Hello,

We sell pool equipment to home owners under our own brand and have it made under contract. We want a tracked pool cleaning robot for the middle of our price range. Cost matters, but returns under guarantee hurt us more. We expect to sell 20,000 a year.

It should scrub and vacuum floors and walls up to the waterline, in pools up to 3 m deep, in chlorinated or salted water and full sun. On the floor it should travel at 12 m/min or faster, and it must not ground where a level floor drops away at 1 in 4. We want 15 m³/h filtered, grains over 0.2 mm kept back and room for at least 2.5 litres of dirt. It has to notice a wall before it hits it.

Emptying is the chore that owners complain about, so it must go from above, with one hand and no tools. Lifted out by hand and full of water, the robot pulls with 200 N; the water should then run out by itself. With its cable it may weigh 11 kg at most. It must fit our poolside locker, which is 520 x 470 mm inside and 350 mm high. While it is closed, a 12 mm test finger must not reach the pump's blades.

It runs from our existing poolside supply: 28 V DC, 100 W in normal running, cut off at 4.6 A. The supply comes with an 18 m floating cable, 8 mm thick, with two power cores and one data core that swings from 0 to 28 V. The robot itself must be IP68.

Our contract maker is a plastics moulder with a hand assembly line. He has no two-shot machines and no unscrewing cores, so please design round that.

Kind regards

# The design

**What the brief asks of the machine**

Four cases size the robot: holding on to a wall, 3 m of water on anything dry, a 200 N lift, and a jammed brush. At 3 m the pressure is 1000 x 9.81 x 3 = 29 kPa. Heights below are from the tread.

**Design decisions**

1. **Tracks that cannot ground.** The axles are 312 mm apart and the chassis floor is 18 mm up. On bare wheels the belly would touch where atan(18/156) = 6.6° falls away on each side, a break of 13°. A 1 in 4 slope is 14°. A track carries the crest instead. Each side panel stands about 2 mm inside the track's teeth and backs the run.

2. **The pump's jet holds the robot on the wall.** The outlet points up out of the deck. 15 m³/h leaving at 1.7 m/s gives 4.17 kg/s x 1.7 = 7 N on to the tracks. A rearward outlet would give no grip on a wall. Two foam floats of about 0.8 litre together bring the weight in water down to about 1 N (estimate, to be tested). Holding still then needs a friction of 1/7 = 0.14.

3. **One dry box for the motors and the board.** Two gearmotors, the pump motor and the board share one PC-ABS box. Three separately sealed motors would need at least three more leads, each with an entry at both ends. Each shaft has two greased 8 x 16 x 5 seals. The cover closes on a 3 mm O-ring in a 2.3 mm groove, a squeeze of 23%, and water pressure pushes it shut. Shoulder screws with their own O-rings hold the motors. Potting carries the pump motor's heat to its dome and the water.

4. **One gear inside the wheel drives track and brush.**
   - A 17-tooth pinion turns a 60-tooth ring gear, module 2, in the rear wheel: 3.53 to 1. The track drives the front wheel.
   - Each wheel's ring gear also turns a brush half. Separate brush motors would add shafts to seal.
   - The motor gives 0.75 N m at 125 rpm, so the wheel gets 0.75 x 3.53 x 0.9 = 2.4 N m at 35 rpm.
   - One wheel turn moves 42 track teeth of 10.06 mm, so 35 rpm is 14.8 m/min.
   - The pull is 2.4/0.067 = 36 N a side. Water drag at that speed is about 0.5 x 1000 x 0.25² x 0.104 m² = 3 N, so grip runs out long before torque. The reserve is for sand and jams.
   - Backlash is 0.4 mm, because the gears run in dirty water.

5. **Wheels on plastic bearings.** Acetal wheels turn on HDPE bushes over stubs on the side plate. Two deep ribs join the stubs and hold them square against the track's pull. The TPU track is stretched on by 1%, so there is no tensioner.

6. **Brushes that outrun the tracks.** They turn at 125 rpm, so the tips run at 36 m/min, more than twice track speed, and scrub the floor. The fins reach 2 mm below the tread and bend. Each half carries five interlocking TPE rings, which draw straight from a simple mould. A stainless axle runs through both halves.

7. **Filter from above.**
   - Water enters a 170 x 24 mm floor slot at about 1 m/s and passes a flap, the basket's 180 micron mesh, then foam.
   - Inside, the basket is about 223 x 113 x 142 mm at mid-height, or 3.6 litres; chimney and finger wells take 0.5. A bag under the floor would hold as much, but the robot would have to be turned over.
   - A button frees the lid, a spring starts it, and it opens to 74°. Two finger wells leave a grip on the basket.
   - Each of the basket's two latches hooks into a window in the end wall, where a fingertip frees it. Beside the latch a gap of 0.3 to 0.4 mm remains, which would let grains over 0.2 mm out to the foam. A 0.5 mm TPE patch, welded over the window from outside, shuts it. The fingertip presses the patch in by about 3 mm.
   - The lid's and the button's springs are wound from 316 wire, because 301 and 304 can pit in salted water. 316 is weaker, but strong enough. The lid's spring has 12 coils of 2 mm wire, 12 mm across, twisted by 115° with the lid shut. It gives 0.63 N m at a bending stress of 910 MPa, 65% of the wire's 1,400 MPa; 70% is usual. The button's 0.8 mm wire reaches 720 MPa in shear when pressed, 45% of its 1,600 MPa; 50% is usual.
   - Flaps in the floor are sucked shut in use and let water out when the robot is lifted.

8. **An axial pump with a straight-pull impeller.** The motor gives 0.18 N m at 2,800 rpm, 53 W. The duct's bore is 66 mm with 1 mm at the blade tips. Its free area passes 15 m³/h at 1.3 m/s, half of what the blades' 56 mm pitch would give without slip (2.6 m/s). Four blades of 70° do not overlap, so the mould opens without unscrewing.

9. **The lift goes through the stern.** The handle is part of the deck. Four screws tie it to the rear shell, and six tie that to the chassis. The 200 N act 34 mm behind the handle's rear pair of screws, which therefore take 200 x 94/60 = 313 N, or 157 N each.

10. **Cable, current and sensing.** The 8 mm cable passes an M16 gland with a bend guard. A toothed clamp below takes the pull, and a slack loop leads to a sealed plug. The controller reads the total current and keeps it under 4.4 A by slowing the pump. An infrared sensor looks forward through a window in the fascia.

**Making it at 20,000 a year**

- Outer covers: ASA for the sun, injection moulded. Lid and sensor window: polycarbonate.
- Chassis, side plates, pump cover and duct: ABS. Basket and foam frame: PP, with polyester mesh and two patches of TPE sheet welded to the basket.
- Gears, wheels, brush discs and catch: acetal. Impeller and cable clamp: glass-filled nylon.
- With no two-shot moulding, flaps, scraper and gaskets are separate soft parts. With no unscrewing cores, screws tap into cored holes, and the M16 fittings get bought nuts.
- Brush tubes are sawn from extruded PVC; axles are turned from stainless 316.
- Bought: motors, shaft seals, O-rings, gland, plugs, sockets, infrared sensor, pins and screws. Most screws are of two tapping sizes.

**Assembly and service**

1. Fit seals, pump motor and sockets to the box cover, and pot the motor.
2. Fit gearmotors and board in the box, plug in the leads, close it and test it with air. Add impeller and duct.
3. Fit flaps, scraper, brush supports, seat gasket and fascia to the chassis, then the motor unit with its feet loose.
4. Add the tail float, pump cover, nose float, foam and basket.
5. Build deck, lid, gland and rear shell as one top. Plug in the cable and the sensor's lead, screw on the side skirts, then the top.
6. Fit side plates and drive pinions. These centre the motor unit, so its feet are tightened now.
7. Fit brushes, axles, brush pinions, bushes, wheels, tracks, retaining discs, covers and panels.

For service, six screws free the top with the running gear in place.

**Check against the brief**

- Locker: met. 466 mm over the brushes, 421 mm wide, about 317 mm high over the bend guard, in 520 x 470 x 350 mm.
- Mass: met, 9.7 kg with cable, of 11 kg.
- Travel: met, 14.8 m/min at rated motor speed, for 12 m/min.
- 1 in 4 break: met. The run gives by about 2 mm before the panels back it, and the scraper, the belly's lowest part, hangs 3 mm up.
- Wall climbing: to be tested. At full speed, drag raises the friction needed to (1 + 3)/7 = 0.6. At 6 m/min it is about 0.2, so the robot should climb slowly. At the waterline, whatever rises out of the water loses its lift; how far the nose may rise has to be worked out.
- 15 m³/h: to be tested.
- Grains: not met yet, then to be tested. The 180 micron mesh keeps them back, and the patches shut the latches' windows. But behind the basket's flange six notches in the pump cover stay open by 0.2 mm, more if the basket sits forward, and let in unfiltered water: the flange must reach 2 mm further back. The patches' welds must last, and the latches must snap home easily and hold the full basket. Dirt: met, about 3 litres for 2.5.
- Emptying: from above and without tools, met. With one hand, to be tested: the lid stops short of upright, so its spring must hold it there, and the basket's two latches are about 230 mm apart and have to be freed one after the other.
- 200 N lift: to be tested, above all the handle's rear bosses.
- Draining and wall sensing: to be tested.
- IP68 at 3 m: to be tested on every box.
- Test finger: met. The grille's widest opening passes about 11 mm. From the floor slot the blades are about 200 mm away.
- Supply: to be tested, both the controller's 4.4 A limit and the 100 W in normal running. The motors' ratings alone make 70 + 2 x 15 = 100 W, so the controller must limit the power too.
- Pool water and sun: to be tested. The covers are ASA, and the lid's and the button's springs are of 316 wire.
- Moulder's limits: met. Price: not costed, which must be done before release.

Still open: the gears run in pool water, and chlorine attacks acetal, so their life has to be tested against the guarantee, whose length the buyer has yet to give. A worn track can only be replaced. A fully clogged foam bends its frame by about 6 mm (estimate, to be tested); if it stays bent, its 4.5 mm ribs must be deeper.

design.py (build123d, millimetres) builds the pieces and their assembly, and ends with product, the parts list, where each made piece names the folder of its shop programs. Its other words: bodies: what moves as one, the first standing still; joins: how the copies of a body hold; joints: a tree, each at 0 in the pose drawn; after: joints that move first; holds_by: the pair that keeps a setting, or hand, or load; stops: copies that meet at the end of a range; couples: gears, screws, belts and cables; rolls: how it runs on the floor; springs: their two ends; cables: drawn only; order: each copy with the way it comes from, and how far; show: about six seconds of the product at work; comes_out: pulls right out; along: threaded on before the wire is fixed; yearly: how many are made in a year; spec: the ratings, loads, sizes and flows of such a product; drives: what moves each axis. Part 1 of 3:

FILE: design.py
"""Corded twin-track pool cleaning robot. The nose is at -y, the handle at +y; the robot's left is +x."""
import math
from functools import cache

from build123d import *


WALL = 3
DRAFT = 0.6
SEAM = 0.5  # gap between two covers
FAR = 300  # reach of a cutting body
BOSS, PILOT, CLEAR, LOOSE = 9, 3.3, 4.5, 5.2  # for ST4.2 screws; LOOSE in patterns that lie far apart
SMALL_BOSS, SMALL_PILOT, SMALL_CLEAR = 6.5, 2.3, 3.2  # for ST2.9 screws

# Running gear. A station is measured outward from the side plate's inner face.
AXLE_Y, AXLE_Z = 156, 73.5
PLATE_X, PLATE_R, PLATE_RIM = 160, 65, 9.5
TRACK_IN, TRACK_OUT = 11, 49.5
TOOTH_R, BAND_R, TREAD_R, RIB_R = 62.2, 64.7, 68.5, 73.5  # the band is smaller than the wheels, which stretch it
TRACK_Y = AXLE_Y - 1.5  # and so are its runs: fitted, the whole loop is stretched by 1%
TREAD_EDGE, TREAD_STEP = 5.5, 0.4
WHEEL_TEETH, RUN_TEETH = 42, 31  # track teeth round a wheel and along a straight run; a rib on every second one
WHEEL_IN, WHEEL_STEP, WHEEL_WEB, WHEEL_OUT = 14, 29.5, 34, 47.5
WHEEL_ROOT_R, WHEEL_TIP_R, RIM_R = 62, 65.4, 58.7
SPOKES = 6
HUB_IN, HUB_OUT, HUB_BORE = 16, 42, 30
STUB_D, STUB_SEAT, STUB_END, THRUST_R = 24.4, 13, 42.3, 19
COVER_R, FACE, HOOK_R = 61.5, 50.3, 46
PANEL_HALF, PANEL_END_R, PANEL_HOOK = 60.5, 67.5, 40
MODULE, RING_TEETH, PINION_TEETH, BACKLASH = 2, 60, 17, 0.4
GEAR_IN, GEAR_OUT, JOURNAL_D, JOURNAL_PLAY = 19.5, 27.5, 16, 0.15
RATIO = RING_TEETH / PINION_TEETH
MESH = MODULE * (RING_TEETH - PINION_TEETH) / 2
DRIVE_Y = AXLE_Y - MESH
PLATE_SCREWS = [(s * y, z) for s in (1, -1) for y, z in ((118, 118), (75, 32))]
SPINE_Y, SPINE_T, SPINE_TOP, SPINE_LOW = 9, 2.4, GEAR_IN - 1, WHEEL_IN - 1.5  # the side plate's two deep ribs

# Brushes
BRUSH_DIP = 44  # degrees below the wheel's axle: the fins reach 2 below the tracks' ribs, and the floor bends them
BRUSH_Y = AXLE_Y + MESH * math.cos(math.radians(BRUSH_DIP))
BRUSH_Z = AXLE_Z - MESH * math.sin(math.radians(BRUSH_DIP))
BRUSH_X, BRUSH_LENGTH, BRUSH_R = 5.3, 150, 45.8
# Heights are measured from the tracks' ribs. The assembly shows the fins unbent, with their tips on the floor; it takes about 2 N to bend them,
# so the robot settles by FIN_BEND on to its tracks, in the air under its weight and in the water under its jet.
FIN_BEND = BRUSH_R - BRUSH_Z
FINS, TABS, SLEEVE_R, FIN_T, FIN_TIP, SLIT = 24, 5, 29, 1.4, 0.7, 1.4
SLEEVE_LUG = 1.5
SLEEVE_PITCH = (BRUSH_LENGTH - SLEEVE_LUG) / TABS
TUBE_D, TUBE_WALL, TUBE_HOLE, TUBE_HOLE_AT = 54, 3, 6, 12
DISC_R, DISC_T, HEX = 31, 3, 13
ROD_D, ROD_HALF, ROD_FLOAT = 8, 170, 0.6
PINION_SHOULDER = BRUSH_X + BRUSH_LENGTH + DISC_T + 0.5 - PLATE_X

# Chassis
FLOOR_Z, SHELF_Z, RIM_Z = 18, 97, AXLE_Z + PLATE_R
TUB_X, TUB_Y, TUB_FRONT, TUB_REAR, TUB_DRAFT = 144, 139, -167, 189, 1
FLANGE = [(95, -191), (159.5, -166), (159.5, 150), (140, 179), (105, 193), (70, 196)]
FLANGE_T = 3.2
FLOOR_RIBS, SIDE_RIBS = [(-128, 8), (-4.6, 8), (38, 12), (72, 12), (106, 12)], (-100, -58, 0, 24)  # y and height; y
SKIRT_SCREWS = [(153, -135), (153, -15), (153, 55)]
SHELL_SCREWS = [(s * 153, y) for s in (1, -1) for y in (96, 135)]
STERN_SCREWS, STERN_Y, STERN_TAB = [(-70, 113), (70, 113)], 198, 2.8  # driven from behind, between the stern's edge and the brushes
CUP_D, CUP_H = 12.8, 6  # cups on the flange locate the covers' bosses
FASCIA_SCREWS = [(x, 118) for x in (-125, -52, 52, 125)]
INTAKE_Y, INTAKE_L, INTAKE_W, THROAT_Z, SEAT_Z = -70, 170, 24, 54, 39
DRAIN_X, DRAIN_PLUGS = 120, [(13, -20), (13, 20)]
SCRAPER_Y, SCRAPER_L, SCRAPER_GAP, SCRAPER_SCREWS = -48.5, 206, 3, (-80, 0, 80)
SUPPORT_Y, SUPPORT_SCREWS = 127, (-8.5, 8.5)
FRAME_Y, FRAME_L, FRAME_H, FRAME_WALL, FOAM_T = 10, 228, 162.3, 2.2, 10  # the foam filter's frame; y is its back
FRAME_T, GUIDE_X = FOAM_T + WALL, 108
FRAME_GRID, FRAME_BAR, FRAME_RIB, FRAME_RIB_END = (7, 3), 4, 4.5, 8.5  # windows along and up; ribs behind the upright bars end above the chassis's channel
FRAME_PITCH = [(size - 2 * (FRAME_WALL + FRAME_BAR)) / count for size, count in zip((FRAME_L, FRAME_H), FRAME_GRID)]
BULKHEAD_Y = 152.2

# Pump cover and floats
HOOD_T, HOOD_TOP, HOOD_DRAFT, HOOD_X, HOOD_FRONT = 2.4, 183.6, 3, 146, -169
HOOD_PLAN = [(42, 140), (64, 116), (64, 31), (131, 31), (131, -122), (116, -138.5)]
HOOD_SCREWS = [(s * x, y) for s in (1, -1) for x, y in ((110, -154), (128, 161.5))]
NOSE_FLOAT, NOSE_FLOAT_Y, TAIL_FLOAT, TAIL_FLOAT_Y = (198, 38, 59), -158.2, (204, 31, 63), 169.9
FLOAT_PEGS, PEG_H = (-60, 60), 25
SPONGE_T, SPONGE_GAP = 2, 1.4  # gaskets under the pump cover, free and fitted
DUCT_GASKET, SOCKET_GASKET, SOCKET_HOLE = (92.4, 86), (32, 24), 25  # outside and bore
SEAT_GASKET, SEAT_GASKET_T = (17, 10.6), 4  # how much longer than the intake it is, outside and inside

# Filter basket
BASKET_Y, BASKET_Z, BASKET_H, BASKET_L, BASKET_W, BASKET_WALL, BASKET_DRAFT = INTAKE_Y, 42, 144, 224, 114, 2.4, 1.5
BASKET_HOOK = BASKET_L / 2 + BASKET_H * math.tan(math.radians(BASKET_DRAFT)) - BASKET_WALL - 0.5
CATCH_DEPTH, CATCH_WINDOW, CATCH_WIDTH, OVERHANG = 13, 16, 20, 4
PATCH_T, PATCH_EDGE = 0.5, 4  # soft patches over the latches' windows
LEDGE_Y = FRAME_Y + 5  # the basket's flange reaches back over the foam filter
POST_X, POST_D, POST_H = 82, 14, 34.5  # posts on the cover end 1 under the lid's ribs
CHIMNEY_Y, CHIMNEY_H, FLAP_PLUGS = 5.5, 36, [(x, INTAKE_W / 2 + 11.5) for x in (-70, 0, 70)]
MESH_T, MESH_LOW, MESH_HIGH, END_MESH_HIGH = 0.3, 8, 119, 111
FLAP_HINGE, FLAP_T = 1.2, 3.2
WELL, WELL_Y = (84, 40, 24), 28  # finger wells: length, width, depth
GRIP_RIB_Y, GRIP_RIB_T, GRIP_RIB_H = 15, 1.8, 14  # ribs under the cover, from the wells to the latches

# Motor unit
BOX_Y, BOX_Z, BOX_TOP, BOX_L, BOX_W, BOX_R = 88.7, 35, 120, 230, 93.4, 5
BOX_FLANGE_T, CORD, CORD_L, CORD_W, CORD_R = 4.4, 3, 235, 98.4, 9
BOX_FEET = [(s * 95, y) for s in (1, -1) for y in (55, 120)]
BOX_SCREWS = [(x, BOX_Y + s * 56) for s in (1, -1) for x in (-118, -71, -24, 24, 71, 118)] + [(s * 124, BOX_Y - 2) for s in (1, -1)]
MOTOR_X, GEARMOTOR_R, MOTOR_PAD, MOTOR_SCREW_R, SHAFT_D, SHAFT_FLAT = 112, 18.5, 4.4, 15.5, 8, 3
DRIVE_SHAFT, PUMP_SHAFT, FLAT_LENGTH = 27, 34, 12
CROSS_PIN, CROSS_PIN_FREE, CROSS_PIN_L, CROSS_PIN_AT = 3, 3.35, 14, 22  # coiled pin ISO 8750: its hole, and the most that its free ends measure
SHOULDER_L, MOTOR_SHOULDER, PUMP_SHOULDER, MOTOR_TAP = 5, 4, 5, 9  # the motors' shoulder screws
MOTOR_WASHER_T, PUMP_WASHER_T = 0.8, 1  # washer and pad together are thicker than the shoulder is long, so the screws clamp the motors
RING_CORD, RING_SEAT = 1.5, 1.9  # the O-ring round each shoulder, and the depth of its seat
SEAL_D, SEAL_PRESS, SEAL_T, SEAL_SEATS = 16, 0.2, 5, (3.5, 9)  # shaft seal 8 x 16 x 5, to the sizes of DIN 3760: the seat has the nominal size, the seal's jacket the interference
PUMP_Y, PUMP_Z, PUMP_PAD, PUMP_SCREW_R, PUMP_R, DOME_D = 85, 164, 4.2, 18, 26, 56
DUCT_R, DUCT_FOOT, DUCT_LIP, DUCT_POST_R = 33, 156, 177.2, 51
BLADES, BLADE_SPAN, BLADE_PITCH, BLADE_T, BLADE_Z = 4, 70, 56, 2.4, 7
BOARD_Y, BOARD_Z, BOARD_L, BOARD_W, BOARD_T, BOARD_R = 69, 48, 170, 45, 1.6, 2
BOARD_HOLES = [(x, y) for x in (-80, 0, 80) for y in (-17.5, 17.5)]
POWER_SOCKET, SENSOR_SOCKET, SOCKET_Z, TURRET_D = (-78, 104), (78, 104), RIM_Z - SPONGE_GAP, 40
SOCKET_NECK, ELBOW_Z, ELBOW_LENGTH = 5, 23, 28

# Hull: y, the ledge's outer edge x and z, and the height where the flank turns upright
HULL_X = 169.5
HULL = [(-225, 143, 153, 112), (-197, 147, 163, 124), (-180, 150, 167, 133), (-153, 155, 169.5, 139), (-118, 161, 171, 140), (-80, 164.5, 171.5, 140), (-35, 166, 171, 140),
        (15, 166, 169, 140), (80, 164.5, 166.5, 140), (115, 159, 163.5, 141), (145, 151, 158.5, 141), (172, 147, 151, 140), (196, 147, 137, 129), (212, 146, 122, 115), (226, 146, 101, 94)]
# Canopy: y, crown z, crease x and z, valley x and z, bulge of the side
CANOPY = [(-225, 200, 96, 188, 133, 158, -0.5), (-200, 209, 98, 199, 136, 164, -0.5), (-175, 216, 101, 206, 140, 168, 0), (-145, 222.5, 105, 212, 146, 170, 1), (-114, 227.5, 108, 217.5, 149, 171, 2.5),
          (-79, 232, 110, 222.5, 151, 171.5, 3.5), (-40, 235.5, 111, 226, 153, 171, 4.5), (2, 237.5, 112, 228.5, 154, 169.5, 5), (46, 238.5, 112, 229.5, 155, 168, 5.5), (90, 239, 111, 230, 155, 166.5, 5.5)]
# Tail: z, x at the front, at the waist and at the crease, the corner's x and y, y at the middle
TAIL_FRONT, TAIL_WAIST, TAIL_CREASE = 60, 110, 156
TAIL = [(90, 157, 155, 148, 136, 217, 228), (125, 157, 154.5, 146.5, 128, 208, 222), (150, 156.5, 153.5, 144.5, 122, 198, 214), (168, 155, 152, 141, 117, 192, 211), (187, 147, 144.5, 135, 113, 188.5, 209.5),
        (202, 138, 136, 127, 109, 186.5, 208.5), (215, 128, 126.5, 119.5, 104, 185.5, 207.5), (228, 116.5, 116, 111, 96, 183.5, 206), (240, 103, 103, 100, 86, 178, 201), (252, 87, 87, 86, 74, 169, 191)]
# Under the handle the rear shell draws in to a waist: z, the corner's x and y, y at the middle
WAIST = {150: (122.5, 197.5, 214), 168: (119, 189.5, 210.5), 187: (117.5, 182, 202), 202: (115.5, 177, 192), 215: (111.5, 174, 186), 228: (104, 171, 182), 240: (94, 168, 179), 252: (81, 164, 175)}
# Roof of the handle, and the deck: y, crown z, fall at x = 135
ROOF = [(50, 239.5, 17), (80, 240, 17), (125, 241.5, 17), (165, 246, 17), (188, 247, 17), (215, 244, 17)]
DECK = [(25, 236, 16), (60, 238, 16), (90, 238.4, 16), (120, 236.8, 15), (150, 233, 13)]
NOSE_SEAM = [(98, -195.5), (138, -181.5), (149, -180), (175, -169)]  # in plan, from the crease outward
NOSE_Y, SIDE_SEAM_Y, COVER_FRONT = -200, 81, 82.5
ARCH_Z, STERN_EDGE, STERN_LIP, STERN_LIP_H = 229, 120, 1.8, 3.5
TAIL_SEAM_Z, TAIL_SEAM = 168, [(108, 168), (160, 190), (214, 238)]
BROW_Y, BROW_Z, BROW_LEAN = -197.5, 164, 0.42
FASCIA_Y, FASCIA_FOOT = -198, 100
GUSSETS, LEDGE_Z = (-79, -26, 26, 79), 152
WINDOW_Z, WINDOW_L, WINDOW_H, SENSOR_SCREWS = 172, 38, 21, (-29, 29)
DECK_X, DECK_FRONT, DECK_REAR, NOTCH_Y, NOTCH_R = 91.8, 39, 142, 15, 24
HAND_HOLE = (76.5, 175.5, 15)  # half width, y of the bar's front, corner radius
LID_GAP, LID_RIBS_X, LID_RIBS_Y = 1.1, (-82, -41, 0, 41, 82), (-166, -124, -82, -40, 2)
GILL, GILL_FRONT = (115, 139, 112), 58  # x from and to, y of its rear end
GRILLE_R, GRILLE_Z, GRILLE_TOP, GRILLE_EAR, VANES = 36.5, 222, 237.6, 45, 7
GLAND_AT, BUTTON_AT, PAD_Z = (-95, 102), (96, 120), 237
BUTTON = (25, 30, 10.5)  # width, length, corner radius
GUARD_R, GUARD_BEND, GUARD_Z = 85, 36, 24
GLAND_THREAD, NUT_AF, NUT_H, CABLE_D = 15, 24, 8, 8
CLAMP_L, CLAMP_GAP, CLAMP_SCREW = 22, 0.6, (10, -16)
HINGE_Y, HINGE_Z, HINGE_RIBS, LUG_X, LID_OPEN = 72, 220, (57, 89.6), 96, 74
PIN_D, PIN_HOLE, PIN_L, PIN_X, CLIP_AT, CLIP_GROOVE = 5, 5.2, 45, 55.5, 42.6, (4, 0.75)  # clevis pin with a groove for DIN 6799 size 4
LUG_FRONT, LUG_KNEE, TAIL_TIP, HOOK_H, WEDGE = 64, 200, 172, 4, 1.4
LUG_WEBS, WEB_T, WEB_END = [(57, 221), (65, LUG_KNEE)], 2.4, (146, 189)  # y, and the lower edge's z at the lug; that edge's outer end as x and z
STROKE, WELL_Z, CATCH_Z, STEM_D, STEM_TOP = 5, 227, TAIL_TIP - 0.5, 10.4, 3
DECK_RIB_X = 77.5
STOP_AT, STOP_X, STOP_T = (189, 197), 98.5, 4.6  # the heights on the lug that meet the lid's stop, the stop's reach and thickness
WIRE, COIL_R, COIL_X, COIL_LENGTH, LEG_DIP, LEG = 2, 6, 60, 27.4, 40, 16  # lid spring
COILS, PRELOAD, KNEE_R, TOE, ARBOR = 12, 115, 3, 13, 28  # the preload is the twist in degrees with the lid shut
GUIDE_Y, GUIDE_L = -11.5, 11.5  # the rib that keeps the catch in line
BUTTON_SPRING = (12.5, 0.8, 2.5, 19)  # outside, wire, active coils, free length
COVER_SCREWS = [(s * x, y, z) for s in (1, -1) for x, y, z in ((137, 96, TAIL_SEAM_Z), (113, 156, 194))]
STRIP_SCREWS, STRIP_Z = [(-52, 49), (52, 49)], 216
INSERT_SCREWS, INSERT_Z = [(-52, 131), (52, 131)], 214
TAB_T = 2.5

SIDES = (1, -1)  # left, right
CUT, KEEP = Mode.SUBTRACT, Mode.INTERSECT


# ---------------------------------------------------------------- plain bodies

def level(z):
    return Plane.XY.offset(z)


def lean(length, degrees=DRAFT):
    return length * math.tan(math.radians(degrees))


def polar(r, degrees, at=(0, 0)):
    return at[0] + r * math.cos(math.radians(degrees)), at[1] + r * math.sin(math.radians(degrees))


def both(half):
    """A half outline on the +x side, with its mirror image."""
    return [*half, *((-x, y) for x, y in reversed(half) if x)]


def block(x0, x1, y0, y1, z0, z1):
    return Solid.make_box(abs(x1 - x0), abs(y1 - y0), abs(z1 - z0), Plane((min(x0, x1), min(y0, y1), min(z0, z1))))


def post(d, z0, z1, at=(0, 0), draft=DRAFT):
    """A round body, d across at z0, that narrows toward z1 (a negative draft widens it)."""
    plane, h = Plane((*at, z0), x_dir=(1, 0, 0), z_dir=(0, 0, z1 - z0)), abs(z1 - z0)
    return Solid.make_cone(d / 2, d / 2 - lean(h, draft), h, plane) if draft else Solid.make_cylinder(d / 2, h, plane)


def hole(d, z0, z1, at=(0, 0)):
    return post(d, z0, z1, at, 0)


def pilot(d, mouth, floor, at=(0, 0)):
    """A cored hole that a tapping screw or a peg grips in."""
    return post(d + 0.1, mouth, floor, at)


def turned(profile):
    """A body of revolution about z from (radius, z) corners."""
    return Solid.revolve(Face(Wire.make_polygon([(r, 0, z) for r, z in profile])), 360, Axis.Z)


def outline(points, radius=0):
    face = Face(Wire.make_polygon([(x, y, 0) for x, y in points]))
    return face.fillet_2d(radius, face.vertices()) if radius else face


def oblong(length, width, radius, at=(0, 0)):
    return outline([(at[0] + s * length / 2, at[1] + t * width / 2) for s, t in ((1, 1), (-1, 1), (-1, -1), (1, -1))], radius)


def prism(face, z0, z1):
    return Solid.extrude(Pos(0, 0, z0) * face, (0, 0, z1 - z0))


def between(low, z0, high, z1):
    """A ruled body from one outline to another."""
    return Solid.make_loft([Pos(0, 0, z0) * low.outer_wire(), Pos(0, 0, z1) * high.outer_wire()], ruled=True)


def pad(length, width, radius, z0, z1, at=(0, 0), draft=DRAFT):
    """A rounded block, length x width at z0, that narrows toward z1 (a negative draft widens it)."""
    less = lean(abs(z1 - z0), draft)
    return between(oblong(length, width, radius, at), z0, oblong(length - 2 * less, width - 2 * less, radius and max(radius - less, 0.3), at), z1)


def along_x(shape):
    """Lays a body drawn with (x, y, z) = (y, z, x) of the robot."""
    return Plane.YZ.location * shape


def along_y(shape):
    """Lays a body drawn with (x, y, z) = (x, z, -y) of the robot."""
    return Plane.XZ.location * shape


def path(*spans):
    """A face from a start point and spans: a point ends a line, a pair of points an arc through the first."""
    edges, here = [], spans[0]
    for span in (*spans[1:], spans[0]):
        curved = isinstance(span[0], tuple)
        end = span[1] if curved else span
        if math.dist(here, end) > 1e-6:
            edges.append(Edge.make_three_point_arc(here, *span) if curved else Edge.make_line(here, end))
        here = end
    return Face(Wire(edges))


def fused(bodies):
    return bodies[0].fuse(*bodies[1:])


def common(bodies, room):
    """What lies of the bodies in a room."""
    return list((Part() + bodies).intersect(room).solids())


def ring_of(shape, count, start=0):
    return [Rot(0, 0, start + 360 * k / count) * shape for k in range(count)]


def moved_in(points, depths):
    """A clockwise chain of corners, moved inward."""
    points, out = [Vector(p) for p in points], []
    for k, p in enumerate(points):
        ways = [(b - a).normalized() for a, b in zip(points[max(k - 1, 0):k + 1], points[max(k, 1):k + 2])]
        first, last = (Vector(w.Y, -w.X) for w in (ways[0], ways[-1]))
        p += (first + last) * ((depths[k] if isinstance(depths, list) else depths) / (1 + first.dot(last)))
        out.append((p.X, p.Y))
    return out


def arch(half, inset=0):
    """The corners of a symmetric outline, given from its top outward and down, moved in by inset."""
    return moved_in([(-x, y) for x, y in reversed(half) if x] + list(half), inset)


# ---------------------------------------------------------------- the skin

def eased(rows, count):
    """Rows at even steps, on curves that pass through the given ones without overshoot."""
    rates = [[(v - u) / (b[0] - a[0]) for u, v in zip(a, b)] for a, b in zip(rows, rows[1:])]
    slopes = [rates[0], *([2 * p * q / (p + q) if p * q > 0 else 0 for p, q in zip(a, b)] for a, b in zip(rates, rates[1:])), rates[-1]]
    out = []
    for i in range(count):
        s = rows[0][0] + (rows[-1][0] - rows[0][0]) * i / (count - 1)
        k = max(j for j in range(len(rates)) if rows[j][0] <= s)
        h = rows[k + 1][0] - rows[k][0]
        t = (s - rows[k][0]) / h
        out.append([(1 + 2 * t) * (1 - t) ** 2 * a + t * (1 - t) ** 2 * h * p + t * t * (3 - 2 * t) * b + t * t * (t - 1) * h * q for a, b, p, q in zip(rows[k], rows[k + 1], slopes[k], slopes[k + 1])])
    return out


def bulged(a, b, bulge=0):
    """The middle of a span that stands out from its chord."""
    k = bulge / math.dist(a, b)
    return (a[0] + b[0]) / 2 - k * (b[1] - a[1]), (a[1] + b[1]) / 2 + k * (b[0] - a[0])


def flowing(rows, count, half_section, inset, upright=False):
    """A loft along y (upright: along z). A half section runs from the crown outward, corners and span middles in turn."""
    rows = eased(rows, count)
    chains = [arch(half_section(*row[1:])) for row in rows]
    wires = []
    for k, (row, chain) in enumerate(zip(rows, chains)):
        a, b = max(k - 1, 0), min(k + 1, count - 1)
        normals = [(Vector(q) - Vector(p)).normalized() for p, q in zip(chain, moved_in(chain, 1))]
        slopes = [n.dot(Vector(q) - Vector(p)) / (rows[b][0] - rows[a][0]) for n, p, q in zip(normals, chains[a], chains[b])]
        points = [Vector(u, v, row[0]) if upright else Vector(u, row[0], v) for u, v in moved_in(chain, [inset * math.hypot(1, s) for s in slopes])]
        for i in (0, -1):
            points[i] = Vector(points[i].X, chain[i][1], row[0]) if upright else Vector(points[i].X, row[0], chain[i][1])
        spans = [Edge.make_bezier(p, m * 2 - (p + q) / 2, q) for p, m, q in zip(points[::2], points[1::2], points[2::2])]
        wires.append(Wire([*spans, Edge.make_line(points[-1], points[0])]))
    return Solid.make_loft(wires)


@cache
def hull(inset):
    """Ledges and flanks from nose to tail."""
    def half(x, z, upright_z):
        ledge, flank, foot = (x, z), (HULL_X - max(140 - upright_z, 0) * (x < 150 and z > 152) * 0.06, upright_z), (HULL_X + 1.2, 60)
        return [(0, z), ledge, bulged(ledge, flank, min((HULL_X - x) / 12, (z - upright_z) / 14)), flank, bulged(flank, foot), foot]
    return flowing(HULL, 31, half, inset)


@cache
def canopy(inset):
    """Crown, chamfered crease and sides of the lid and the brow."""
    def half(crown, x, z, valley_x, valley_z, bulge):
        top, band, foot = (x - 2, z + 0.3), (x + 5, z - 3.8), (valley_x + 5 - bulge * 0.5, valley_z - 5.5)
        return [(0, crown), top, bulged(top, band, 0.4), band, bulged(band, foot, bulge), foot, (foot[0] + 0.5, foot[1] - 12), (foot[0] + 1, 120)]
    return flowing(CANOPY, 16, half, inset)


@cache
def tail(inset, waisted=False):
    """The steep walls of the stern."""
    def half(front, waist, crease, corner_x, corner_y, middle):
        corner, side = (corner_x, corner_y), (crease, TAIL_CREASE)
        return [(0, middle), corner, bulged(corner, side, 2.5), side, (waist, TAIL_WAIST), (front, TAIL_FRONT)]
    return flowing([(*row[:4], *WAIST[row[0]]) if waisted and row[0] in WAIST else row for row in TAIL], 14, half, inset, upright=True)


def crowned(rows, inset):
    return flowing(rows, 9, lambda z, fall: [(0, z), (165, z - fall * 1.5), (165, 170), (165, 140)], inset)


def under_lid(lift):
    """All below the ledge that the lid's sides follow; their heels are eased, since they dip as the lid opens."""
    line = [(y, z + lift + lean(max(y - HINGE_Y + 10, 0), 2.5)) for y, _, z, _ in eased(HULL, 31) if y < 120]
    corners = [line[-1], (FAR, line[-1][1]), (FAR, 0), (-FAR, 0), (-FAR, line[0][1]), line[0]]
    return along_x(prism(Face(Wire([Edge.make_spline([Vector(p) for p in line]), *(Edge.make_line(a, b) for a, b in zip(corners, corners[1:]))])), -FAR, FAR))


def nose(gap):
    """All ahead of the seam behind the brow."""
    right = [(x, y + gap) for x, y in NOSE_SEAM]
    left = [(-x, y) for x, y in reversed(right)]
    return prism(path(*left, ((0, NOSE_Y + gap), right[0]), *right[1:], (right[-1][0], -FAR), (left[0][0], -FAR)), 0, FAR)


def notch(inset, end=FAR):
    """The plan of the lid's notch round the vent strip and the deck."""
    x, r, y = DECK_X + 0.9 - inset, NOTCH_R - inset, NOTCH_Y + 2 + inset
    corner = (x - r, y + r)
    return path((x, end), (x, y + r), (polar(r, -45, corner), (x - r, y)), ((0, y - 2), (r - x, y)), (polar(r, 225, (r - x, y + r)), (-x, y + r)), (-x, end))


def gills(start):
    x0, x1, end = GILL
    return [prism(outline([(s * x0, start), (s * x1, start + 3), (s * x1, end - 5), (s * x0, end)], 2), 180, FAR) for s in (1, -1)]


def under_tail_seam(lift):
    start, middle, end = [(y, z + lift) for y, z in TAIL_SEAM]
    return along_x(prism(path((-FAR, 0), (-FAR, start[1]), start, (middle, end), (FAR, end[1]), (FAR, 0)), -FAR, FAR))


def under_handle():
    """The arch beneath the deck and the handle."""
    return along_y(prism(path((-100, 0), (-96.5, 212), ((0, ARCH_Z), (96.5, 212)), (100, 0)), -FAR, FAR))


def under_stern():
    """All below the stern's lower edge, and the room of the side plates."""
    edge = along_y(prism(outline(both([(0, STERN_EDGE), (114, STERN_EDGE), (138, 106), (FAR, 106), (FAR, 0)])[1:]), -FAR, FAR))
    guard = path((0, 0), (0, RIM_Z + SEAM), (AXLE_Y, RIM_Z + SEAM), (polar(PLATE_R + SEAM, 45, (AXLE_Y, AXLE_Z)), (AXLE_Y + PLATE_R + SEAM, AXLE_Z)), (AXLE_Y + PLATE_R + SEAM, 0))
    return edge.fuse(*(along_x(prism(guard, s * (PLATE_X - SEAM), s * FAR)) for s in (1, -1)))


def scoop(inset):
    """The hollow under the handle that the black insert stands in."""
    def mouth(half, z, r):
        half, z, r = half + inset * 1.15, z - inset * 1.2, r + inset * 1.1
        return path((-half - 3, FAR), (-half, z + r), (polar(r, 225, (r - half, z + r)), (r - half, z)), (half - r, z), (polar(r, -45, (half - r, z + r)), (half, z + r)), (half + 3, FAR))
    sections = [(-230, mouth(124, 141, 42)), (-172, mouth(97, 178, 16)), (-100, mouth(97, 178, 16))]
    return along_y(Solid.make_loft([Pos(0, 0, z) * face.outer_wire() for z, face in sections], ruled=True))


@cache
def stern(inset):
    with BuildPart() as body:
        add([tail(inset, True), hull(inset)])
        add(scoop(inset), mode=CUT)
    return body.part


def hand_hole(inset):
    """The opening between the handle's arms, from the deck's sides back to the bar."""
    def plan(grow):
        k, (x, y, r) = inset + grow, HAND_HOLE
        corner = lambda s, a: (s * polar(r + k, a, (x - r, y - r - 4))[0], polar(r + k, a, (x - r, y - r - 4))[1])
        side = lambda s: [(s * (x + k), 112 + k / 4), (s * (88 + k), 88 + k / 4), (s * (88 + k), 40)]
        return path(*side(-1)[::-1], corner(-1, 0), (corner(-1, 41), corner(-1, 82)), ((0, y + k), corner(1, 82)), (corner(1, 41), corner(1, 0)), *side(1))
    return between(plan(0), 205, plan(2), 262)


def deck_plan(inset, z0=205, z1=250):
    def plan(k):
        x, front, rear = DECK_X - k, DECK_FRONT + k, DECK_REAR - k
        return path((-x, front + 0.5), ((0, front), (x, front + 0.5)), (x, rear - 5), ((0, rear), (-x, rear - 5)))
    return between(plan(inset), z0, plan(inset + lean(z1 - z0)), z1)


@cache
def handle_body(inset):
    """Handle, arms, deck and the two pads as one body."""
    front = [(SIDE_SEAM_Y - 1.6, 0), (SIDE_SEAM_Y + 0.6, 195), (COVER_FRONT, 212), (COVER_FRONT + 1, FAR)]
    with BuildPart() as body:
        add(tail(inset))
        add(crowned(ROOF, inset), mode=KEEP)
        add([hand_hole(inset), along_x(prism(outline([(0, 0), *((y - inset, z) for y, z in front), (0, FAR)]), -FAR, FAR))], mode=CUT)
        add([crowned(DECK, inset) & deck_plan(inset), post(34 - 2 * inset, PAD_Z - inset, 205, GLAND_AT, -1), pad(34 - 2 * inset, 39 - 2 * inset, 15 - inset, PAD_Z - inset, 205, BUTTON_AT, -1)])
    return body.part


def ledge(inset):
    """The arched grip on the fascia: a band 10 wide on a low plinth."""
    def arched(k, depth, draft=0.6):
        edge = lambda k: outline(arch([(89, LEDGE_Z - 1), (123, FASCIA_FOOT - 10), (123, 40)], k), 20 - k)
        return along_y(between(edge(k - draft), -FASCIA_Y - 10, edge(k), -FASCIA_Y + depth))
    raked = along_x(prism(outline([(FASCIA_Y - 4 + inset, 80), (FASCIA_Y - 12 + inset, LEDGE_Z - 12), (FASCIA_Y - 12 + inset, FAR), (0, FAR), (0, 80)]), -FAR, FAR))
    return (arched(inset, 11 - inset) + arched(inset - 3.5, 3.5 - inset) - arched(10 - inset, 14, -0.6)) & raked


def fascia_wall(inset):
    """All ahead of the fascia's wall."""
    y = FASCIA_Y + inset
    bend = lambda s: (s * 135, y + 5.4 + inset * 0.03)
    return prism(path((-175, -FAR), (-175, y + 21 + inset * 0.14), (bend(-1), (-92, y)), (92, y), (bend(1), (175, y + 21 + inset * 0.14)), (175, -FAR)), 0, FAR)


@cache
def nose_body(inset):
    """Brow, recess and grip as one body."""
    def mouth(k):
        points = arch([(0, 196), (99, 183.5), (135, 155), (146, 153), (157, 131), (157.5, 70)], k - inset)
        return path(*points[:4], points[4], (points[5], points[6]), *points[7:])
    rim = [(BROW_Y + inset * 1.1 - BROW_LEAN * (z - BROW_Z), z) for z in (130, FAR)]
    ahead = along_x(prism(outline([(rim[0][0], 0), *rim, (-FAR, FAR), (-FAR, 0)]), -FAR, FAR))
    recess = along_y(between(mouth(0.8), 160, mouth(-0.6), 230))
    with BuildPart() as body:
        add([hull(inset), canopy(inset)])
        add([ahead, recess, block(-FAR, FAR, -150, FAR, 0, FAR)], mode=CUT)
        add((along_y(between(mouth(-1.2), 150, mouth(-1.2), 230)) - fascia_wall(inset)) & block(-FAR, FAR, -FAR, -150, 80, FAR))
        add(ledge(inset))
    return body.part


# ---------------------------------------------------------------- covers

def under_nose():
    """Where the fascia ends: above the brush, and round the side plates."""
    guard = path((0, 0), (0, RIM_Z + SEAM), (-AXLE_Y, RIM_Z + SEAM), (polar(PLATE_R + SEAM, 135, (-AXLE_Y, AXLE_Z)), (-AXLE_Y - PLATE_R - SEAM, AXLE_Z)), (-AXLE_Y - PLATE_R - SEAM, 0))
    return block(-FAR, FAR, -FAR, FAR, 0, FASCIA_FOOT).fuse(*(along_x(prism(guard, s * (PLATE_X - SEAM), s * FAR)) for s in SIDES))


def behind_fascia():
    """The brow ends at the seam; the wall below it stands further back."""
    inside = along_y(prism(outline(arch([(0, 203), (100, 190), (137, 160), (148, 158), (162, 133), (162, 70)])), 170, 230))
    return block(-FAR, FAR, -FAR, FAR, 0, FAR) - nose(-SEAM) - (inside & fascia_wall(WALL + 0.5))


def tub_front(z):
    return TUB_FRONT - lean(z - SHELF_Z, TUB_DRAFT)


def make_fascia():
    wall = -FASCIA_Y
    rake = along_x(prism(outline([(FASCIA_Y - 2.5, FASCIA_FOOT), (FASCIA_Y - 10, LEDGE_Z - 9), (-FAR, LEDGE_Z), (-FAR, FASCIA_FOOT - 5)]), -FAR, FAR))
    with BuildPart() as fascia:
        add(nose_body(0))
        add([nose_body(WALL), behind_fascia()], mode=CUT)
        add([along_y(pad(2.4, 42, 0, wall - 1, wall + 10, (x, LEDGE_Z - 29.5))) - rake for x in GUSSETS]
            + [along_y(post(BOSS, -tub_front(z + BOSS / 2), wall, (x, z), -DRAFT)) - fascia_wall(1) for x, z in FASCIA_SCREWS]
            + [along_y(post(SMALL_BOSS, wall - 11, wall - 1, (x, WINDOW_Z), -DRAFT)) for x in SENSOR_SCREWS])
        add([along_y(pilot(PILOT, -tub_front(z) - 1, wall, (x, z))) - fascia_wall(WALL) for x, z in FASCIA_SCREWS]
            + [along_y(pilot(SMALL_PILOT, wall - 12, wall - 2.3, (x, WINDOW_Z))) for x in SENSOR_SCREWS]
            + [along_y(pad(WINDOW_L + 0.4, WINDOW_H + 0.4, 3.2, wall + 1, wall - 4, (0, WINDOW_Z), -1)), under_nose()], mode=CUT)
    return fascia.part


def make_sensor_window():
    """Passes infrared; z = 0 is the fascia's back."""
    with BuildPart() as window:
        with BuildSketch():
            RectangleRounded(WINDOW_L, WINDOW_H, 3)
        extrude(amount=WALL + 2.5, taper=1)
        fillet(window.edges().group_by(Axis.Z)[-1], 1)
        with BuildSketch():  # flange
            RectangleRounded(WINDOW_L + 5, WINDOW_H + 5, 4)
        extrude(amount=-2, taper=1)
        with BuildSketch(level(-2)):
            RectangleRounded(WINDOW_L - 4, WINDOW_H - 4, 1.5)
        extrude(amount=WALL + 2.5, taper=1, mode=CUT)
    return window.part


def ledge_z(y):
    return min(eased(HULL, 91), key=lambda row: abs(row[0] - y))[2]


@cache
def make_skirt_left():
    end = SIDE_SEAM_Y - SEAM / 2
    with BuildPart() as skirt:
        add(hull(0) - hull(WALL))
        add(common([post(BOSS, RIM_Z, 190, at, -DRAFT) for at in SKIRT_SCREWS], hull(1.5)))
        add(prism(outline([(128, -200), (138, -140), (144, -40), (145, end), (FAR, end), (FAR, -200)]), RIM_Z, FAR), mode=KEEP)
        add([nose(0), block(PLATE_X - 1, FAR, -FAR, FAR, 0, RIM_Z + SEAM), *(pilot(PILOT, RIM_Z, ledge_z(y) - WALL - 0.2, (x, y)) for x, y in SKIRT_SCREWS)], mode=CUT)
        add(block(137, 142, -173, -163, 166.5, 175) & under_lid(LID_GAP))  # the lid closes on this pad
    return skirt.part


def make_skirt_right():
    with BuildPart() as skirt:
        add(mirror(make_skirt_left(), Plane.YZ, mode=Mode.PRIVATE))
    return skirt.part


def tail_edge(inset=0):
    """The lid's rear edge leans forward at the top, to swing clear of the handle cover."""
    return along_x(prism(outline([(SIDE_SEAM_Y - 0.4, 150), (SIDE_SEAM_Y - 1, 208), (SIDE_SEAM_Y - 4.5, 240), (FAR, 240), (FAR, 150)]), -FAR, FAR))


def spring_tip():
    """Where the lid spring's leg bears on the lug, as (y, z)."""
    return polar(LEG, 270 + LEG_DIP, polar(COIL_R, 180 + LEG_DIP, (HINGE_Y, HINGE_Z)))


def stop_line():
    """Where the lug's front edge lies when the lid is open, as (y, z) from front to rear."""
    edge = [(LUG_FRONT - lean(z - TAIL_TIP - HOOK_H), z) for z in STOP_AT]
    swung = [Vector(y - HINGE_Y, z - HINGE_Z).rotate(Axis.Z, -LID_OPEN) for y, z in edge]
    return [(HINGE_Y + p.X, HINGE_Z + p.Y) for p in swung]


def lug_blade(side):
    return pad(3.6, 80, 0, 235, TAIL_TIP, (side * LUG_X, 60), 0.55)


def lug_web(side, y, z):
    """Ties a lug to the lid's side, so that the spring cannot bend it ahead of the hook.."""
    x, low = WEB_END
    web = outline([(side * LUG_X, 235), (side * LUG_X, z), (side * x, low), (side * x, 235)])
    return along_y(prism(web, -y - WEB_T, WEB_T - y)) & pad(FAR, WEB_T, 0, 235, low, (0, y), 0.55)


def make_lid():
    with BuildPart() as lid:
        add(canopy(0) - canopy(WALL))
        grid = [block(x - 0.8, x + 0.8, -190, 12, 150, FAR) for x in LID_RIBS_X] + [block(-152, 152, y - 0.8, y + 0.8, 150, FAR) for y in LID_RIBS_Y]
        add((fused(grid) & canopy(2)) - canopy(WALL + 2.4))
        add([cutter - canopy(1.2) for cutter in (*gills(GILL_FRONT), prism(notch(-5, DECK_FRONT + 4), 200, FAR))], mode=CUT)
        add([nose(SEAM), under_lid(LID_GAP), tail_edge(), between(notch(0), 200, notch(-0.5), 250)], mode=CUT)
        back = spring_tip()[0] - WIRE / 2
        front = [(48, 240), (LUG_FRONT - lean(LUG_KNEE - TAIL_TIP - HOOK_H), LUG_KNEE), (LUG_FRONT, TAIL_TIP + HOOK_H), (LUG_FRONT + WEDGE, TAIL_TIP)]
        lug = outline([*front, (HINGE_Y - 0.5, TAIL_TIP), (back - 0.04, LUG_KNEE), (back + 0.36, 240)])
        lug -= Pos(HINGE_Y, HINGE_Z) * Face(Wire.make_circle(PIN_HOLE / 2))
        add(common([along_x(prism(lug, s * 90, s * 102)) & lug_blade(s) for s in SIDES], canopy(1.5)))  # hinge lugs, which the catch hooks and the stops meet
        add(common([lug_web(s, y, z) for s in SIDES for y, z in LUG_WEBS], canopy(1.5)))
    return lid.part


def cup_places():
    """Three ribs tie each of the handle's rear seats to the wall; x runs along the rib."""
    return [Pos(x, y, z) * Rot(0, 0, a if x > 0 else 180 - a) for x, y, z in COVER_SCREWS if z > TAIL_SEAM_Z for a in (-38, 15, 68)]


def cup_gusset(half):
    return along_y(prism(outline([(0, 0), (10, 0), (15, -16), (0, -16)]), -half, half))


def stern_lip():
    """The bead along the stern's lower edge."""
    edge = both([(0, STERN_EDGE), (114, STERN_EDGE), (138, 106), (168, 106)])
    edge = sorted(edge)
    band = along_y(prism(outline([*((x, z - 1) for x, z in edge), *((x, z + STERN_LIP_H) for x, z in reversed(edge))]), -FAR, -195))
    return (band & tail(-STERN_LIP, True)) + (band & hull(-STERN_LIP))


def stern_tab(x, z):
    """Hangs behind the chassis, in front of two gussets."""
    at = (x, STERN_Y + STERN_TAB / 2)
    return [pad(16, STERN_TAB + 1, 0, 170, z - 6, at, 0.55), *(pad(2.4, 30, 0, 170, STERN_EDGE + 2, (x + s * 5.5, at[1] + 14.5), 0.55) for s in SIDES)]


def make_rear_shell():
    rib = pad(44, 3.7, 0, 12, -42, (26, 0))
    tabs = [block(x - math.copysign(7, x), math.copysign(FAR, x), y - 8, y + 8, z - WALL, z) for x, y, z in COVER_SCREWS if z == TAIL_SEAM_Z]
    cups = [(x, y, z) for x, y, z in COVER_SCREWS if z > TAIL_SEAM_Z]
    with BuildPart() as shell:
        add([stern(0), stern_lip()])
        add(stern(WALL), mode=CUT)
        add(common([post(BOSS, RIM_Z, 190, at, -DRAFT) for at in SHELL_SCREWS], stern(1.5)) + common(tabs + [place * rib - block(-FAR, FAR, 0, 143, 0, 161) for place in cup_places()], tail(1.5, True)))  # bosses, and seats of the handle cover
        add([under_stern(), block(-FAR, FAR, -FAR, SIDE_SEAM_Y + SEAM / 2, 0, FAR), block(-104, 104, -FAR, 173, 0, FAR)], mode=CUT)
        add(under_tail_seam(0), mode=KEEP)
        add([post(15, z, z - 42, (x, y)) for x, y, z in cups] + [place * (cup_gusset(2) & rib) for place in cup_places()]
            + common([body for at in STERN_SCREWS for body in stern_tab(*at)], stern(1.5)))  # tabs for the stern's screws
        add([post(8.8, z - WALL, z - 43, (x, y), -DRAFT) for x, y, z in cups] + [hole(CLEAR, z + 1, z - 4, (x, y)) for x, y, z in COVER_SCREWS]
            + [pilot(PILOT, RIM_Z, RIM_Z + depth, at) for at, depth in zip(SHELL_SCREWS, (23, 16) * 2)] + [along_y(hole(LOOSE, -STERN_Y + 1, -STERN_Y - 4, at)) for at in STERN_SCREWS], mode=CUT)
    return shell.part


def hinge_rib(x):
    rib = path((HINGE_Y - 9, 240), (HINGE_Y - 6.5, HINGE_Z), ((HINGE_Y, HINGE_Z - 6.5), (HINGE_Y + 6.5, HINGE_Z)), (HINGE_Y + 9, 240))
    return along_x(prism(rib, x - 3, x + 3)) & pad(3.2, 40, 0, 240, 205, (x, HINGE_Y))


def lid_stop(side):
    """A ledge on the deck's side wall; the lug of the open lid lies flat under it."""
    front, rear = stop_line()
    return along_x(prism(outline([front, rear, (rear[0] - 0.1, rear[1] + STOP_T), (front[0] + 0.1, front[1] + STOP_T)]), side * (DECK_X - 1.5), side * STOP_X))


def deck_ribs():
    """They carry the deck's side walls, and with them the lid's hinge and stops, past the gland and the button to the handle's arms."""
    wall, knee, rear = DECK_X - WALL / 2, COVER_FRONT + 1.5, DECK_REAR - 5
    along = [(-DECK_RIB_X, DECK_FRONT + 2, rear), (DECK_RIB_X, knee - 1, rear), (wall, knee, BUTTON_AT[1] - 2)]
    across = [(s * (DECK_RIB_X + wall) / 2, y) for s, y in ((1, knee), (-1, knee), (1, BUTTON_AT[1]))]
    return ([pad(2.5, y1 - y0, 0, 238, INSERT_Z + SEAM, (x, (y0 + y1) / 2)) for x, y0, y1 in along]
            + [pad(wall - DECK_RIB_X + 1, 2.5, 0, 238, INSERT_Z + 1, at) for at in across])

def make_handle_cover():
    """The deck, the handle and its arms."""
    seats = [((s * GRILLE_EAR, PUMP_Y), GRILLE_Z + TAB_T) for s in SIDES] + [(at, STRIP_Z + TAB_T) for at in STRIP_SCREWS] + [(at, INSERT_Z) for at in INSERT_SCREWS]
    under_deck = [pad(146, 2.6, 0, 238, INSERT_Z + SEAM, (0, DECK_REAR - 4.4)), pad(6, 3, 0, 240, HINGE_Z + COIL_R + WIRE / 2, (COIL_X + 1, HINGE_Y + LEG + 3)),
                  *(post(SMALL_BOSS, z, 245, at, -DRAFT) for at, z in seats), *(hinge_rib(s * x) for s in SIDES for x in HINGE_RIBS)]
    with BuildPart() as cover:
        add(handle_body(0))
        add([handle_body(WALL), *(cutter - tail(1.2) for cutter in gills(TAIL_FRONT + 2))], mode=CUT)
        add(common([pad(1.8, 34, 0, 250, 220, (x, 191.5)) for x in (-45, -15, 15, 45)], handle_body(1.5)))  # ribs in the bar
        add([under_tail_seam(0), under_handle()], mode=CUT)
        add(common(under_deck, crowned(DECK, 1.5)) + common(deck_ribs(), handle_body(1.5)) + common([post(BOSS, z, 245, (x, y), -DRAFT) for x, y, z in COVER_SCREWS], tail(1.5))
            + [pad(30.4, 35.4, 13, PAD_Z - 1, WELL_Z - 2.5, BUTTON_AT, 1), post(14.5, WELL_Z - 1, CATCH_Z, BUTTON_AT),
               pad(3.2, GUIDE_L, 0, WELL_Z - 1, CATCH_Z - STROKE - 3, (BUTTON_AT[0], BUTTON_AT[1] + GUIDE_Y)),
               post(32, PAD_Z - 1.5, PAD_Z - 9, GLAND_AT), *(lid_stop(s) for s in SIDES)])
        add([pilot(SMALL_PILOT, z, 230.6 if at in INSERT_SCREWS else 232.6, at) for at, z in seats] + [pilot(PILOT, z, z + 26, (x, y)) for x, y, z in COVER_SCREWS]
            + [along_x(hole(PIN_HOLE, s * (PIN_X - 1), s * (DECK_X + 1), (HINGE_Y, HINGE_Z))) for s in SIDES]
            + [Pos(*GLAND_AT) * hexagon(NUT_AF + 0.4, PAD_Z - 10, PAD_Z - WALL)]  # holds the lock nut while the gland is turned from above
            + [pad(BUTTON[0] + 1.2, BUTTON[1] + 1.2, BUTTON[2] + 0.6, WELL_Z, PAD_Z + 8, BUTTON_AT, -1), post(STEM_D + 0.3, CATCH_Z, WELL_Z + 1, BUTTON_AT), hole(16.4, 228, 245, GLAND_AT)]  # M16 x 1.5 gland
            + [Pos(0, PUMP_Y, 0) * turned([(0, 230), (GRILLE_R + 0.1, 230), (GRILLE_R + 0.2, 236.2), (GRILLE_R + 6, 240), (0, 240)])], mode=CUT)
    return cover.part


@cache
def strip_body(inset):
    end = DECK_FRONT - SEAM - inset
    return between(notch(1.5 + inset, 60), STRIP_Z - 10, notch(2.1 + inset, 60), 250) & canopy(1.8 + inset) & along_x(prism(outline([(0, 190), (end, 190), (end - 0.7, 250), (0, 250)]), -FAR, FAR))


def make_vent_strip():
    with BuildPart() as strip:
        add(strip_body(0))
        add([strip_body(TAB_T), block(-FAR, FAR, -FAR, FAR, 0, STRIP_Z)], mode=CUT)
        for x, y in STRIP_SCREWS:
            add(pad(12, y + 5 - (DECK_FRONT - 2.5), 1, STRIP_Z, STRIP_Z + TAB_T, (x, (y + 5 + DECK_FRONT - 2.5) / 2), 1))
            add(hole(SMALL_CLEAR, STRIP_Z, STRIP_Z + TAB_T, (x, y)), mode=CUT)
        for inset in (6.5, 13):  # two vents that curl back at their ends
            slot = between(notch(inset + 0.1), 220, notch(inset - 0.3), 250) - between(notch(inset + 2.7), 220, notch(inset + 3.1), 250)
            add(slot & block(-FAR, FAR, 0, DECK_FRONT - 4.5, 0, FAR), mode=CUT)
    return strip.part


@cache
def insert_body(inset):
    profile = moved_in([(100, INSERT_Z), (143, INSERT_Z), (160, 193), (177, 193), (180, 199), (184, 199), (200, 183)], inset)
    with BuildPart() as body:
        add(pad(193 - 2 * inset, 150 - 2 * inset, 24 - inset, 150, 220, (0, 120), 1.5))
        add(along_x(prism(outline([(100, 140), *profile, (200, 140)]), -FAR, FAR)), mode=KEEP)
    return body.part


def make_rear_insert():
    with BuildPart() as insert:
        add(insert_body(0))
        add([insert_body(TAB_T), block(-FAR, FAR, 0, 127, 0, FAR)], mode=CUT)
        add(scoop(-0.3), mode=KEEP)
        add([hole(SMALL_CLEAR, INSERT_Z - 4, INSERT_Z, at) for at in INSERT_SCREWS], mode=CUT)
        add(along_y(pad(50, 5, 2, -196, -192.9, (0, 172), 3)), mode=CUT)
    return insert.part


def make_outlet_grille():
    """z = 0 is its underside."""
    top = GRILLE_TOP - GRILLE_Z
    spine = Edge.make_three_point_arc(polar(7.2, -3), polar(20.5, -38), polar(GRILLE_R - 1.4, -52))
    centre, across = spine.arc_center, 2 * spine.radius
    sector = outline([(p.X, p.Y) for p in (centre, (spine @ 0) * 3 - centre * 2, (spine @ 1) * 3 - centre * 2)])
    vane = (post(across + 2.4, 0, top, (centre.X, centre.Y), 1.6) - post(across - 2.4, 0, top, (centre.X, centre.Y), -1.6)) & prism(sector, 0, top)
    with BuildPart() as grille:
        add(post(2 * GRILLE_R + 0.1, 0, top, draft=1.2))
        add(post(2 * GRILLE_R - 5.8, 0, top, draft=-1.2), mode=CUT)
        add(post(47.3, 0, top, draft=1.2) - post(42.7, 0, top, draft=-1.2))
        add(ring_of(vane, VANES, 24))
        fillet([edge for edge in grille.edges() if edge.geom_type == GeomType.BSPLINE and edge.length > 10], 0.8)
        add(turned([(0, 0), (8.5, 0), (8.2, top - 1), (7.2, top), (0, top)]))
        add(post(12, 0, top - 2.2, draft=1), mode=CUT)
        for s in SIDES:
            add(pad(15, 11, 2, 0, TAB_T, (s * (GRILLE_EAR - 2.5), 0), 1))
            add(hole(SMALL_CLEAR, 0, TAB_T, (s * GRILLE_EAR, 0)), mode=CUT)
    return grille.part


def make_lid_button():
    """z = 0 is the floor of its well."""
    top, key = PAD_Z + 3.8 - WELL_Z, STEM_TOP - 1.5
    with BuildPart() as button:
        add(pad(*BUTTON, STROKE, top))
        fillet(button.edges().group_by(Axis.Z)[-1], 2.6)
        add(pad(BUTTON[0] - 4, BUTTON[1] - 4, BUTTON[2] - 2, STROKE, top - 2.8), mode=CUT)
        add(post(SMALL_BOSS - 0.5, key, top - 2, draft=-DRAFT))  # keyed into the catch's stem
        add([pilot(SMALL_PILOT, key, top - 2.6), block(-5, 5, 2.2, 5, key, STEM_TOP + 0.2)], mode=CUT)
    return button.part


def make_lid_catch():
    """Hooks the lid's lug."""
    hook, stem, top = LUG_FRONT - 0.05 - BUTTON_AT[1], WELL_Z + STEM_TOP - CATCH_Z, TAIL_TIP + HOOK_H - CATCH_Z
    with BuildPart() as catch:
        add([pad(14, 17 - hook, 3, 0, -2.6, (0, hook / 2 - 2.5), 1), post(STEM_D, 0, stem)])
        add([pad(2, -hook + 6, 0, -2, -10, (s * 5.8, hook / 2 - 3), 1) for s in SIDES])
        add(along_x(prism(outline([(hook + WEDGE * top / HOOK_H, 0), (hook, top), (hook - 1.2, top), (hook - 9, 0)]), -4.5, 4.5)))
        add(along_x(prism(outline([(hook - 1.4, -2.6), (hook - 1.6, top - 2.3), (hook - 7.8, -1.4), (hook - 7.9, -2.6)]), -3, 3)) & pad(5, FAR, 0, -2.6, top, draft=1), mode=CUT)
        add(prism(oblong(2.5, GUIDE_L, 0, (0, GUIDE_Y)), -2.6, 0), mode=CUT)
        add([post(STEM_D - 3.2, -2.6, stem - 3.5), hole(SMALL_CLEAR, 0, stem), hole(SMALL_BOSS - 0.35, stem - 1.5, stem) - block(-5, 5, 2.25, 5, 0, FAR)], mode=CUT)
    return catch.part


def make_cable_clamp():
    """One of two like halves that grip the gland's end and the cable, and bear under the lock nut. The cable runs along y.."""
    bore, seat, (x, y), ear = CABLE_D / 2 - 0.1, WALL + NUT_H - GLAND_THREAD, CLAMP_SCREW, CLAMP_GAP / 2 + WALL
    teeth = [corner for at in (-18, -13.5, -9) for corner in ((bore, at - 1.2), (bore - 0.7, at - 0.3), (bore - 0.7, at + 0.3), (bore, at + 1.2))]
    with BuildPart() as clamp:
        with BuildSketch():
            Polygon((0, 0), (0, -CLAMP_L), (6.6, 0.1 - CLAMP_L), (6.6, seat - 2.8), (10.5, seat - 2.6), (10.5, -0.15), align=None)
        revolve(axis=Axis.Y)
        add([pad(2 * x + 8, CLAMP_L - 6.4, 2, 0, ear, (0, -CLAMP_L / 2 - 2.8), 1), post(SMALL_BOSS, 1, 8, (-x, y), 1)])
        with BuildSketch():
            Polygon((0, 1), (0, -CLAMP_L - 1), (bore + 1.5, -CLAMP_L - 1), (bore, 1.5 - CLAMP_L), *teeth, (bore, seat - 0.15), (8, seat), (8, 1), align=None)
        revolve(axis=Axis.Y, mode=CUT)
        add([block(-FAR, FAR, -FAR, FAR, -FAR, CLAMP_GAP / 2), hole(SMALL_CLEAR, 0, ear, (x, y)), pilot(SMALL_PILOT, 0, 8, (-x, y))], mode=CUT)
    return clamp.part


# ---------------------------------------------------------------- running gear; z is the station

def gear_face(teeth, inner, outer, thickness):
    """Involute teeth of 20 degrees, the first on the x axis."""
    pitch = MODULE * teeth / 2
    base, involute = pitch * math.cos(math.radians(20)), lambda a: math.tan(a) - a
    half = lambda r: math.degrees(thickness / 2 / pitch + involute(math.radians(20)) - involute(math.acos(min(base / r, 1))))
    foot = max(inner, base)
    middle, spans = (foot + outer) / 2, []
    for a in (360 * k / teeth for k in range(teeth)):
        at = lambda r, s: polar(r, a + s * half(r))
        spans += [at(inner, -1), at(foot, -1), (at(middle, -1), at(outer, -1)), at(outer, 1), (at(middle, 1), at(foot, 1)), at(inner, 1)]
    return path(*spans)


def stadium(radius):
    return path((-AXLE_Y, -radius), (AXLE_Y, -radius), ((AXLE_Y + radius, 0), (AXLE_Y, radius)), (-AXLE_Y, radius), ((-AXLE_Y - radius, 0), (-AXLE_Y, -radius)))


def track_places(shift=0):
    """A place for each tooth round the loop, or shift pitches further on, with y pointing outward."""
    run, places = 2 * TRACK_Y / RUN_TEETH, []
    for turn in (0, 180):
        places += [Rot(0, 0, turn) * Pos(TRACK_Y - (k + shift) * run, 0) for k in range(RUN_TEETH)]
        places += [Rot(0, 0, turn) * Pos(-TRACK_Y, 0) * Rot(0, 0, 360 * (k + shift) / WHEEL_TEETH) for k in range(WHEEL_TEETH // 2)]
    return places


def make_track():
    tooth = prism(outline([(-1.9, TOOTH_R), (1.9, TOOTH_R), (2.7, BAND_R + 0.4), (-2.7, BAND_R + 0.4)]), WHEEL_STEP + 0.5, TRACK_OUT)
    lug = block(-1.2, 1.2, BAND_R - 2.2, BAND_R + 0.4, TRACK_IN, WHEEL_IN - 0.5)  # lugs keep it on the wheels
    swept = path((BAND_R, TRACK_IN), (TREAD_R + 0.5, TRACK_IN), ((RIB_R - 1.2, TRACK_IN + 2.8), (RIB_R, TRACK_IN + 7)), (RIB_R, TRACK_OUT - 7),
                 ((RIB_R - 1.2, TRACK_OUT - 2.8), (TREAD_R + 0.5, TRACK_OUT)), (BAND_R, TRACK_OUT))
    with BuildPart(mode=Mode.PRIVATE) as rib:
        with BuildSketch(level(TRACK_IN)):
            Polygon((-2.5, TREAD_R - 0.8), (2.5, TREAD_R - 0.8), (0.9, RIB_R), (-0.9, RIB_R), align=None)
        extrude(amount=TRACK_OUT - TRACK_IN)
        add(along_x(prism(swept, -3, 3)), mode=KEEP)
    with BuildPart() as track:
        with BuildSketch(level(TRACK_IN)):
            SlotCenterToCenter(2 * TRACK_Y, 2 * (TREAD_R - TREAD_STEP))
            SlotCenterToCenter(2 * TRACK_Y, 2 * BAND_R, mode=CUT)
        extrude(amount=TRACK_OUT - TRACK_IN)
        with BuildSketch(level(TRACK_IN + TREAD_EDGE)):  # the tread stands a little proud of both edges
            SlotCenterToCenter(2 * TRACK_Y, 2 * TREAD_R)
            SlotCenterToCenter(2 * TRACK_Y, 2 * BAND_R + 2, mode=CUT)
        extrude(amount=TRACK_OUT - TRACK_IN - 2 * TREAD_EDGE)
        add([place * tooth for place in track_places()] + [place * rib.part for place in track_places()[::2]] + [place * lug for place in track_places(0.5)[::2]])
    return track.part


def make_wheel():
    def sprocket(k):
        corners = []
        for a in (90 + 360 * (i + 0.5) / WHEEL_TEETH for i in range(WHEEL_TEETH)):
            root, tip = math.degrees((1.9 - k) / WHEEL_ROOT_R), math.degrees((1.4 - k) / WHEEL_TIP_R)
            corners += [polar(WHEEL_ROOT_R - k, a - root), polar(WHEEL_TIP_R - k, a - tip), polar(WHEEL_TIP_R - k, a + tip), polar(WHEEL_ROOT_R - k, a + root)]
        return outline(corners)
    ring_root, web_out, bore = MODULE * (RING_TEETH / 2 + 1.25), WHEEL_WEB + WALL, HUB_BORE / 2
    window = outline([polar(27, 19), polar(52, 11), polar(53.5, 30), polar(52, 49), polar(27, 41)], 3)
    with BuildPart(mode=Mode.PRIVATE) as web:  # hub, spokes and slots for the cover's hooks
        add(turned([(bore + 0.9, HUB_IN), (bore + 3, HUB_IN), (bore + 3.2, WHEEL_WEB), (RIM_R, WHEEL_WEB), (RIM_R, web_out), (bore + 3, web_out), (bore + 2.9, HUB_OUT), (bore + 0.15, HUB_OUT), (bore + 0.43, HUB_IN + 0.5)]))
        add([rib for y in (-6, 6) for rib in ring_of(block(16, RIM_R + 0.2, y - 1, y + 1, web_out, web_out + 3), SPOKES)])
        add(ring_of(prism(window, WHEEL_WEB, web_out), SPOKES) + ring_of(block(HOOK_R - 3.4, HOOK_R + 0.1, -4.2, 4.2, WHEEL_WEB, web_out), 2), mode=CUT)
    with BuildPart() as wheel:
        add([post(2 * WHEEL_TIP_R + 0.1, WHEEL_STEP, WHEEL_IN), between(sprocket(0), WHEEL_STEP, sprocket(0.2), WHEEL_OUT)])
        add([turned([(0, WHEEL_IN), (ring_root + 0.1, WHEEL_IN), (ring_root, GEAR_IN), (RIM_R - 0.1, GEAR_IN), (RIM_R - 0.1, GEAR_OUT), (RIM_R - 0.2, WHEEL_WEB), (RIM_R - 0.2, web_out), (RIM_R - 0.08, WHEEL_OUT), (0, WHEEL_OUT)]),
             prism(gear_face(RING_TEETH, RIM_R, ring_root - 0.02, math.pi * MODULE / 2 + BACKLASH / 2), GEAR_IN, GEAR_OUT)], mode=CUT)  # ring gear
        add(web.part)
        add(ring_of(block(RIM_R - 1, WHEEL_ROOT_R + 1, -2.5, 2.5, WHEEL_OUT - 2, WHEEL_OUT), 2, 180 / WHEEL_TEETH), mode=CUT)  # a blade goes in here to prise the cover off
    return wheel.part
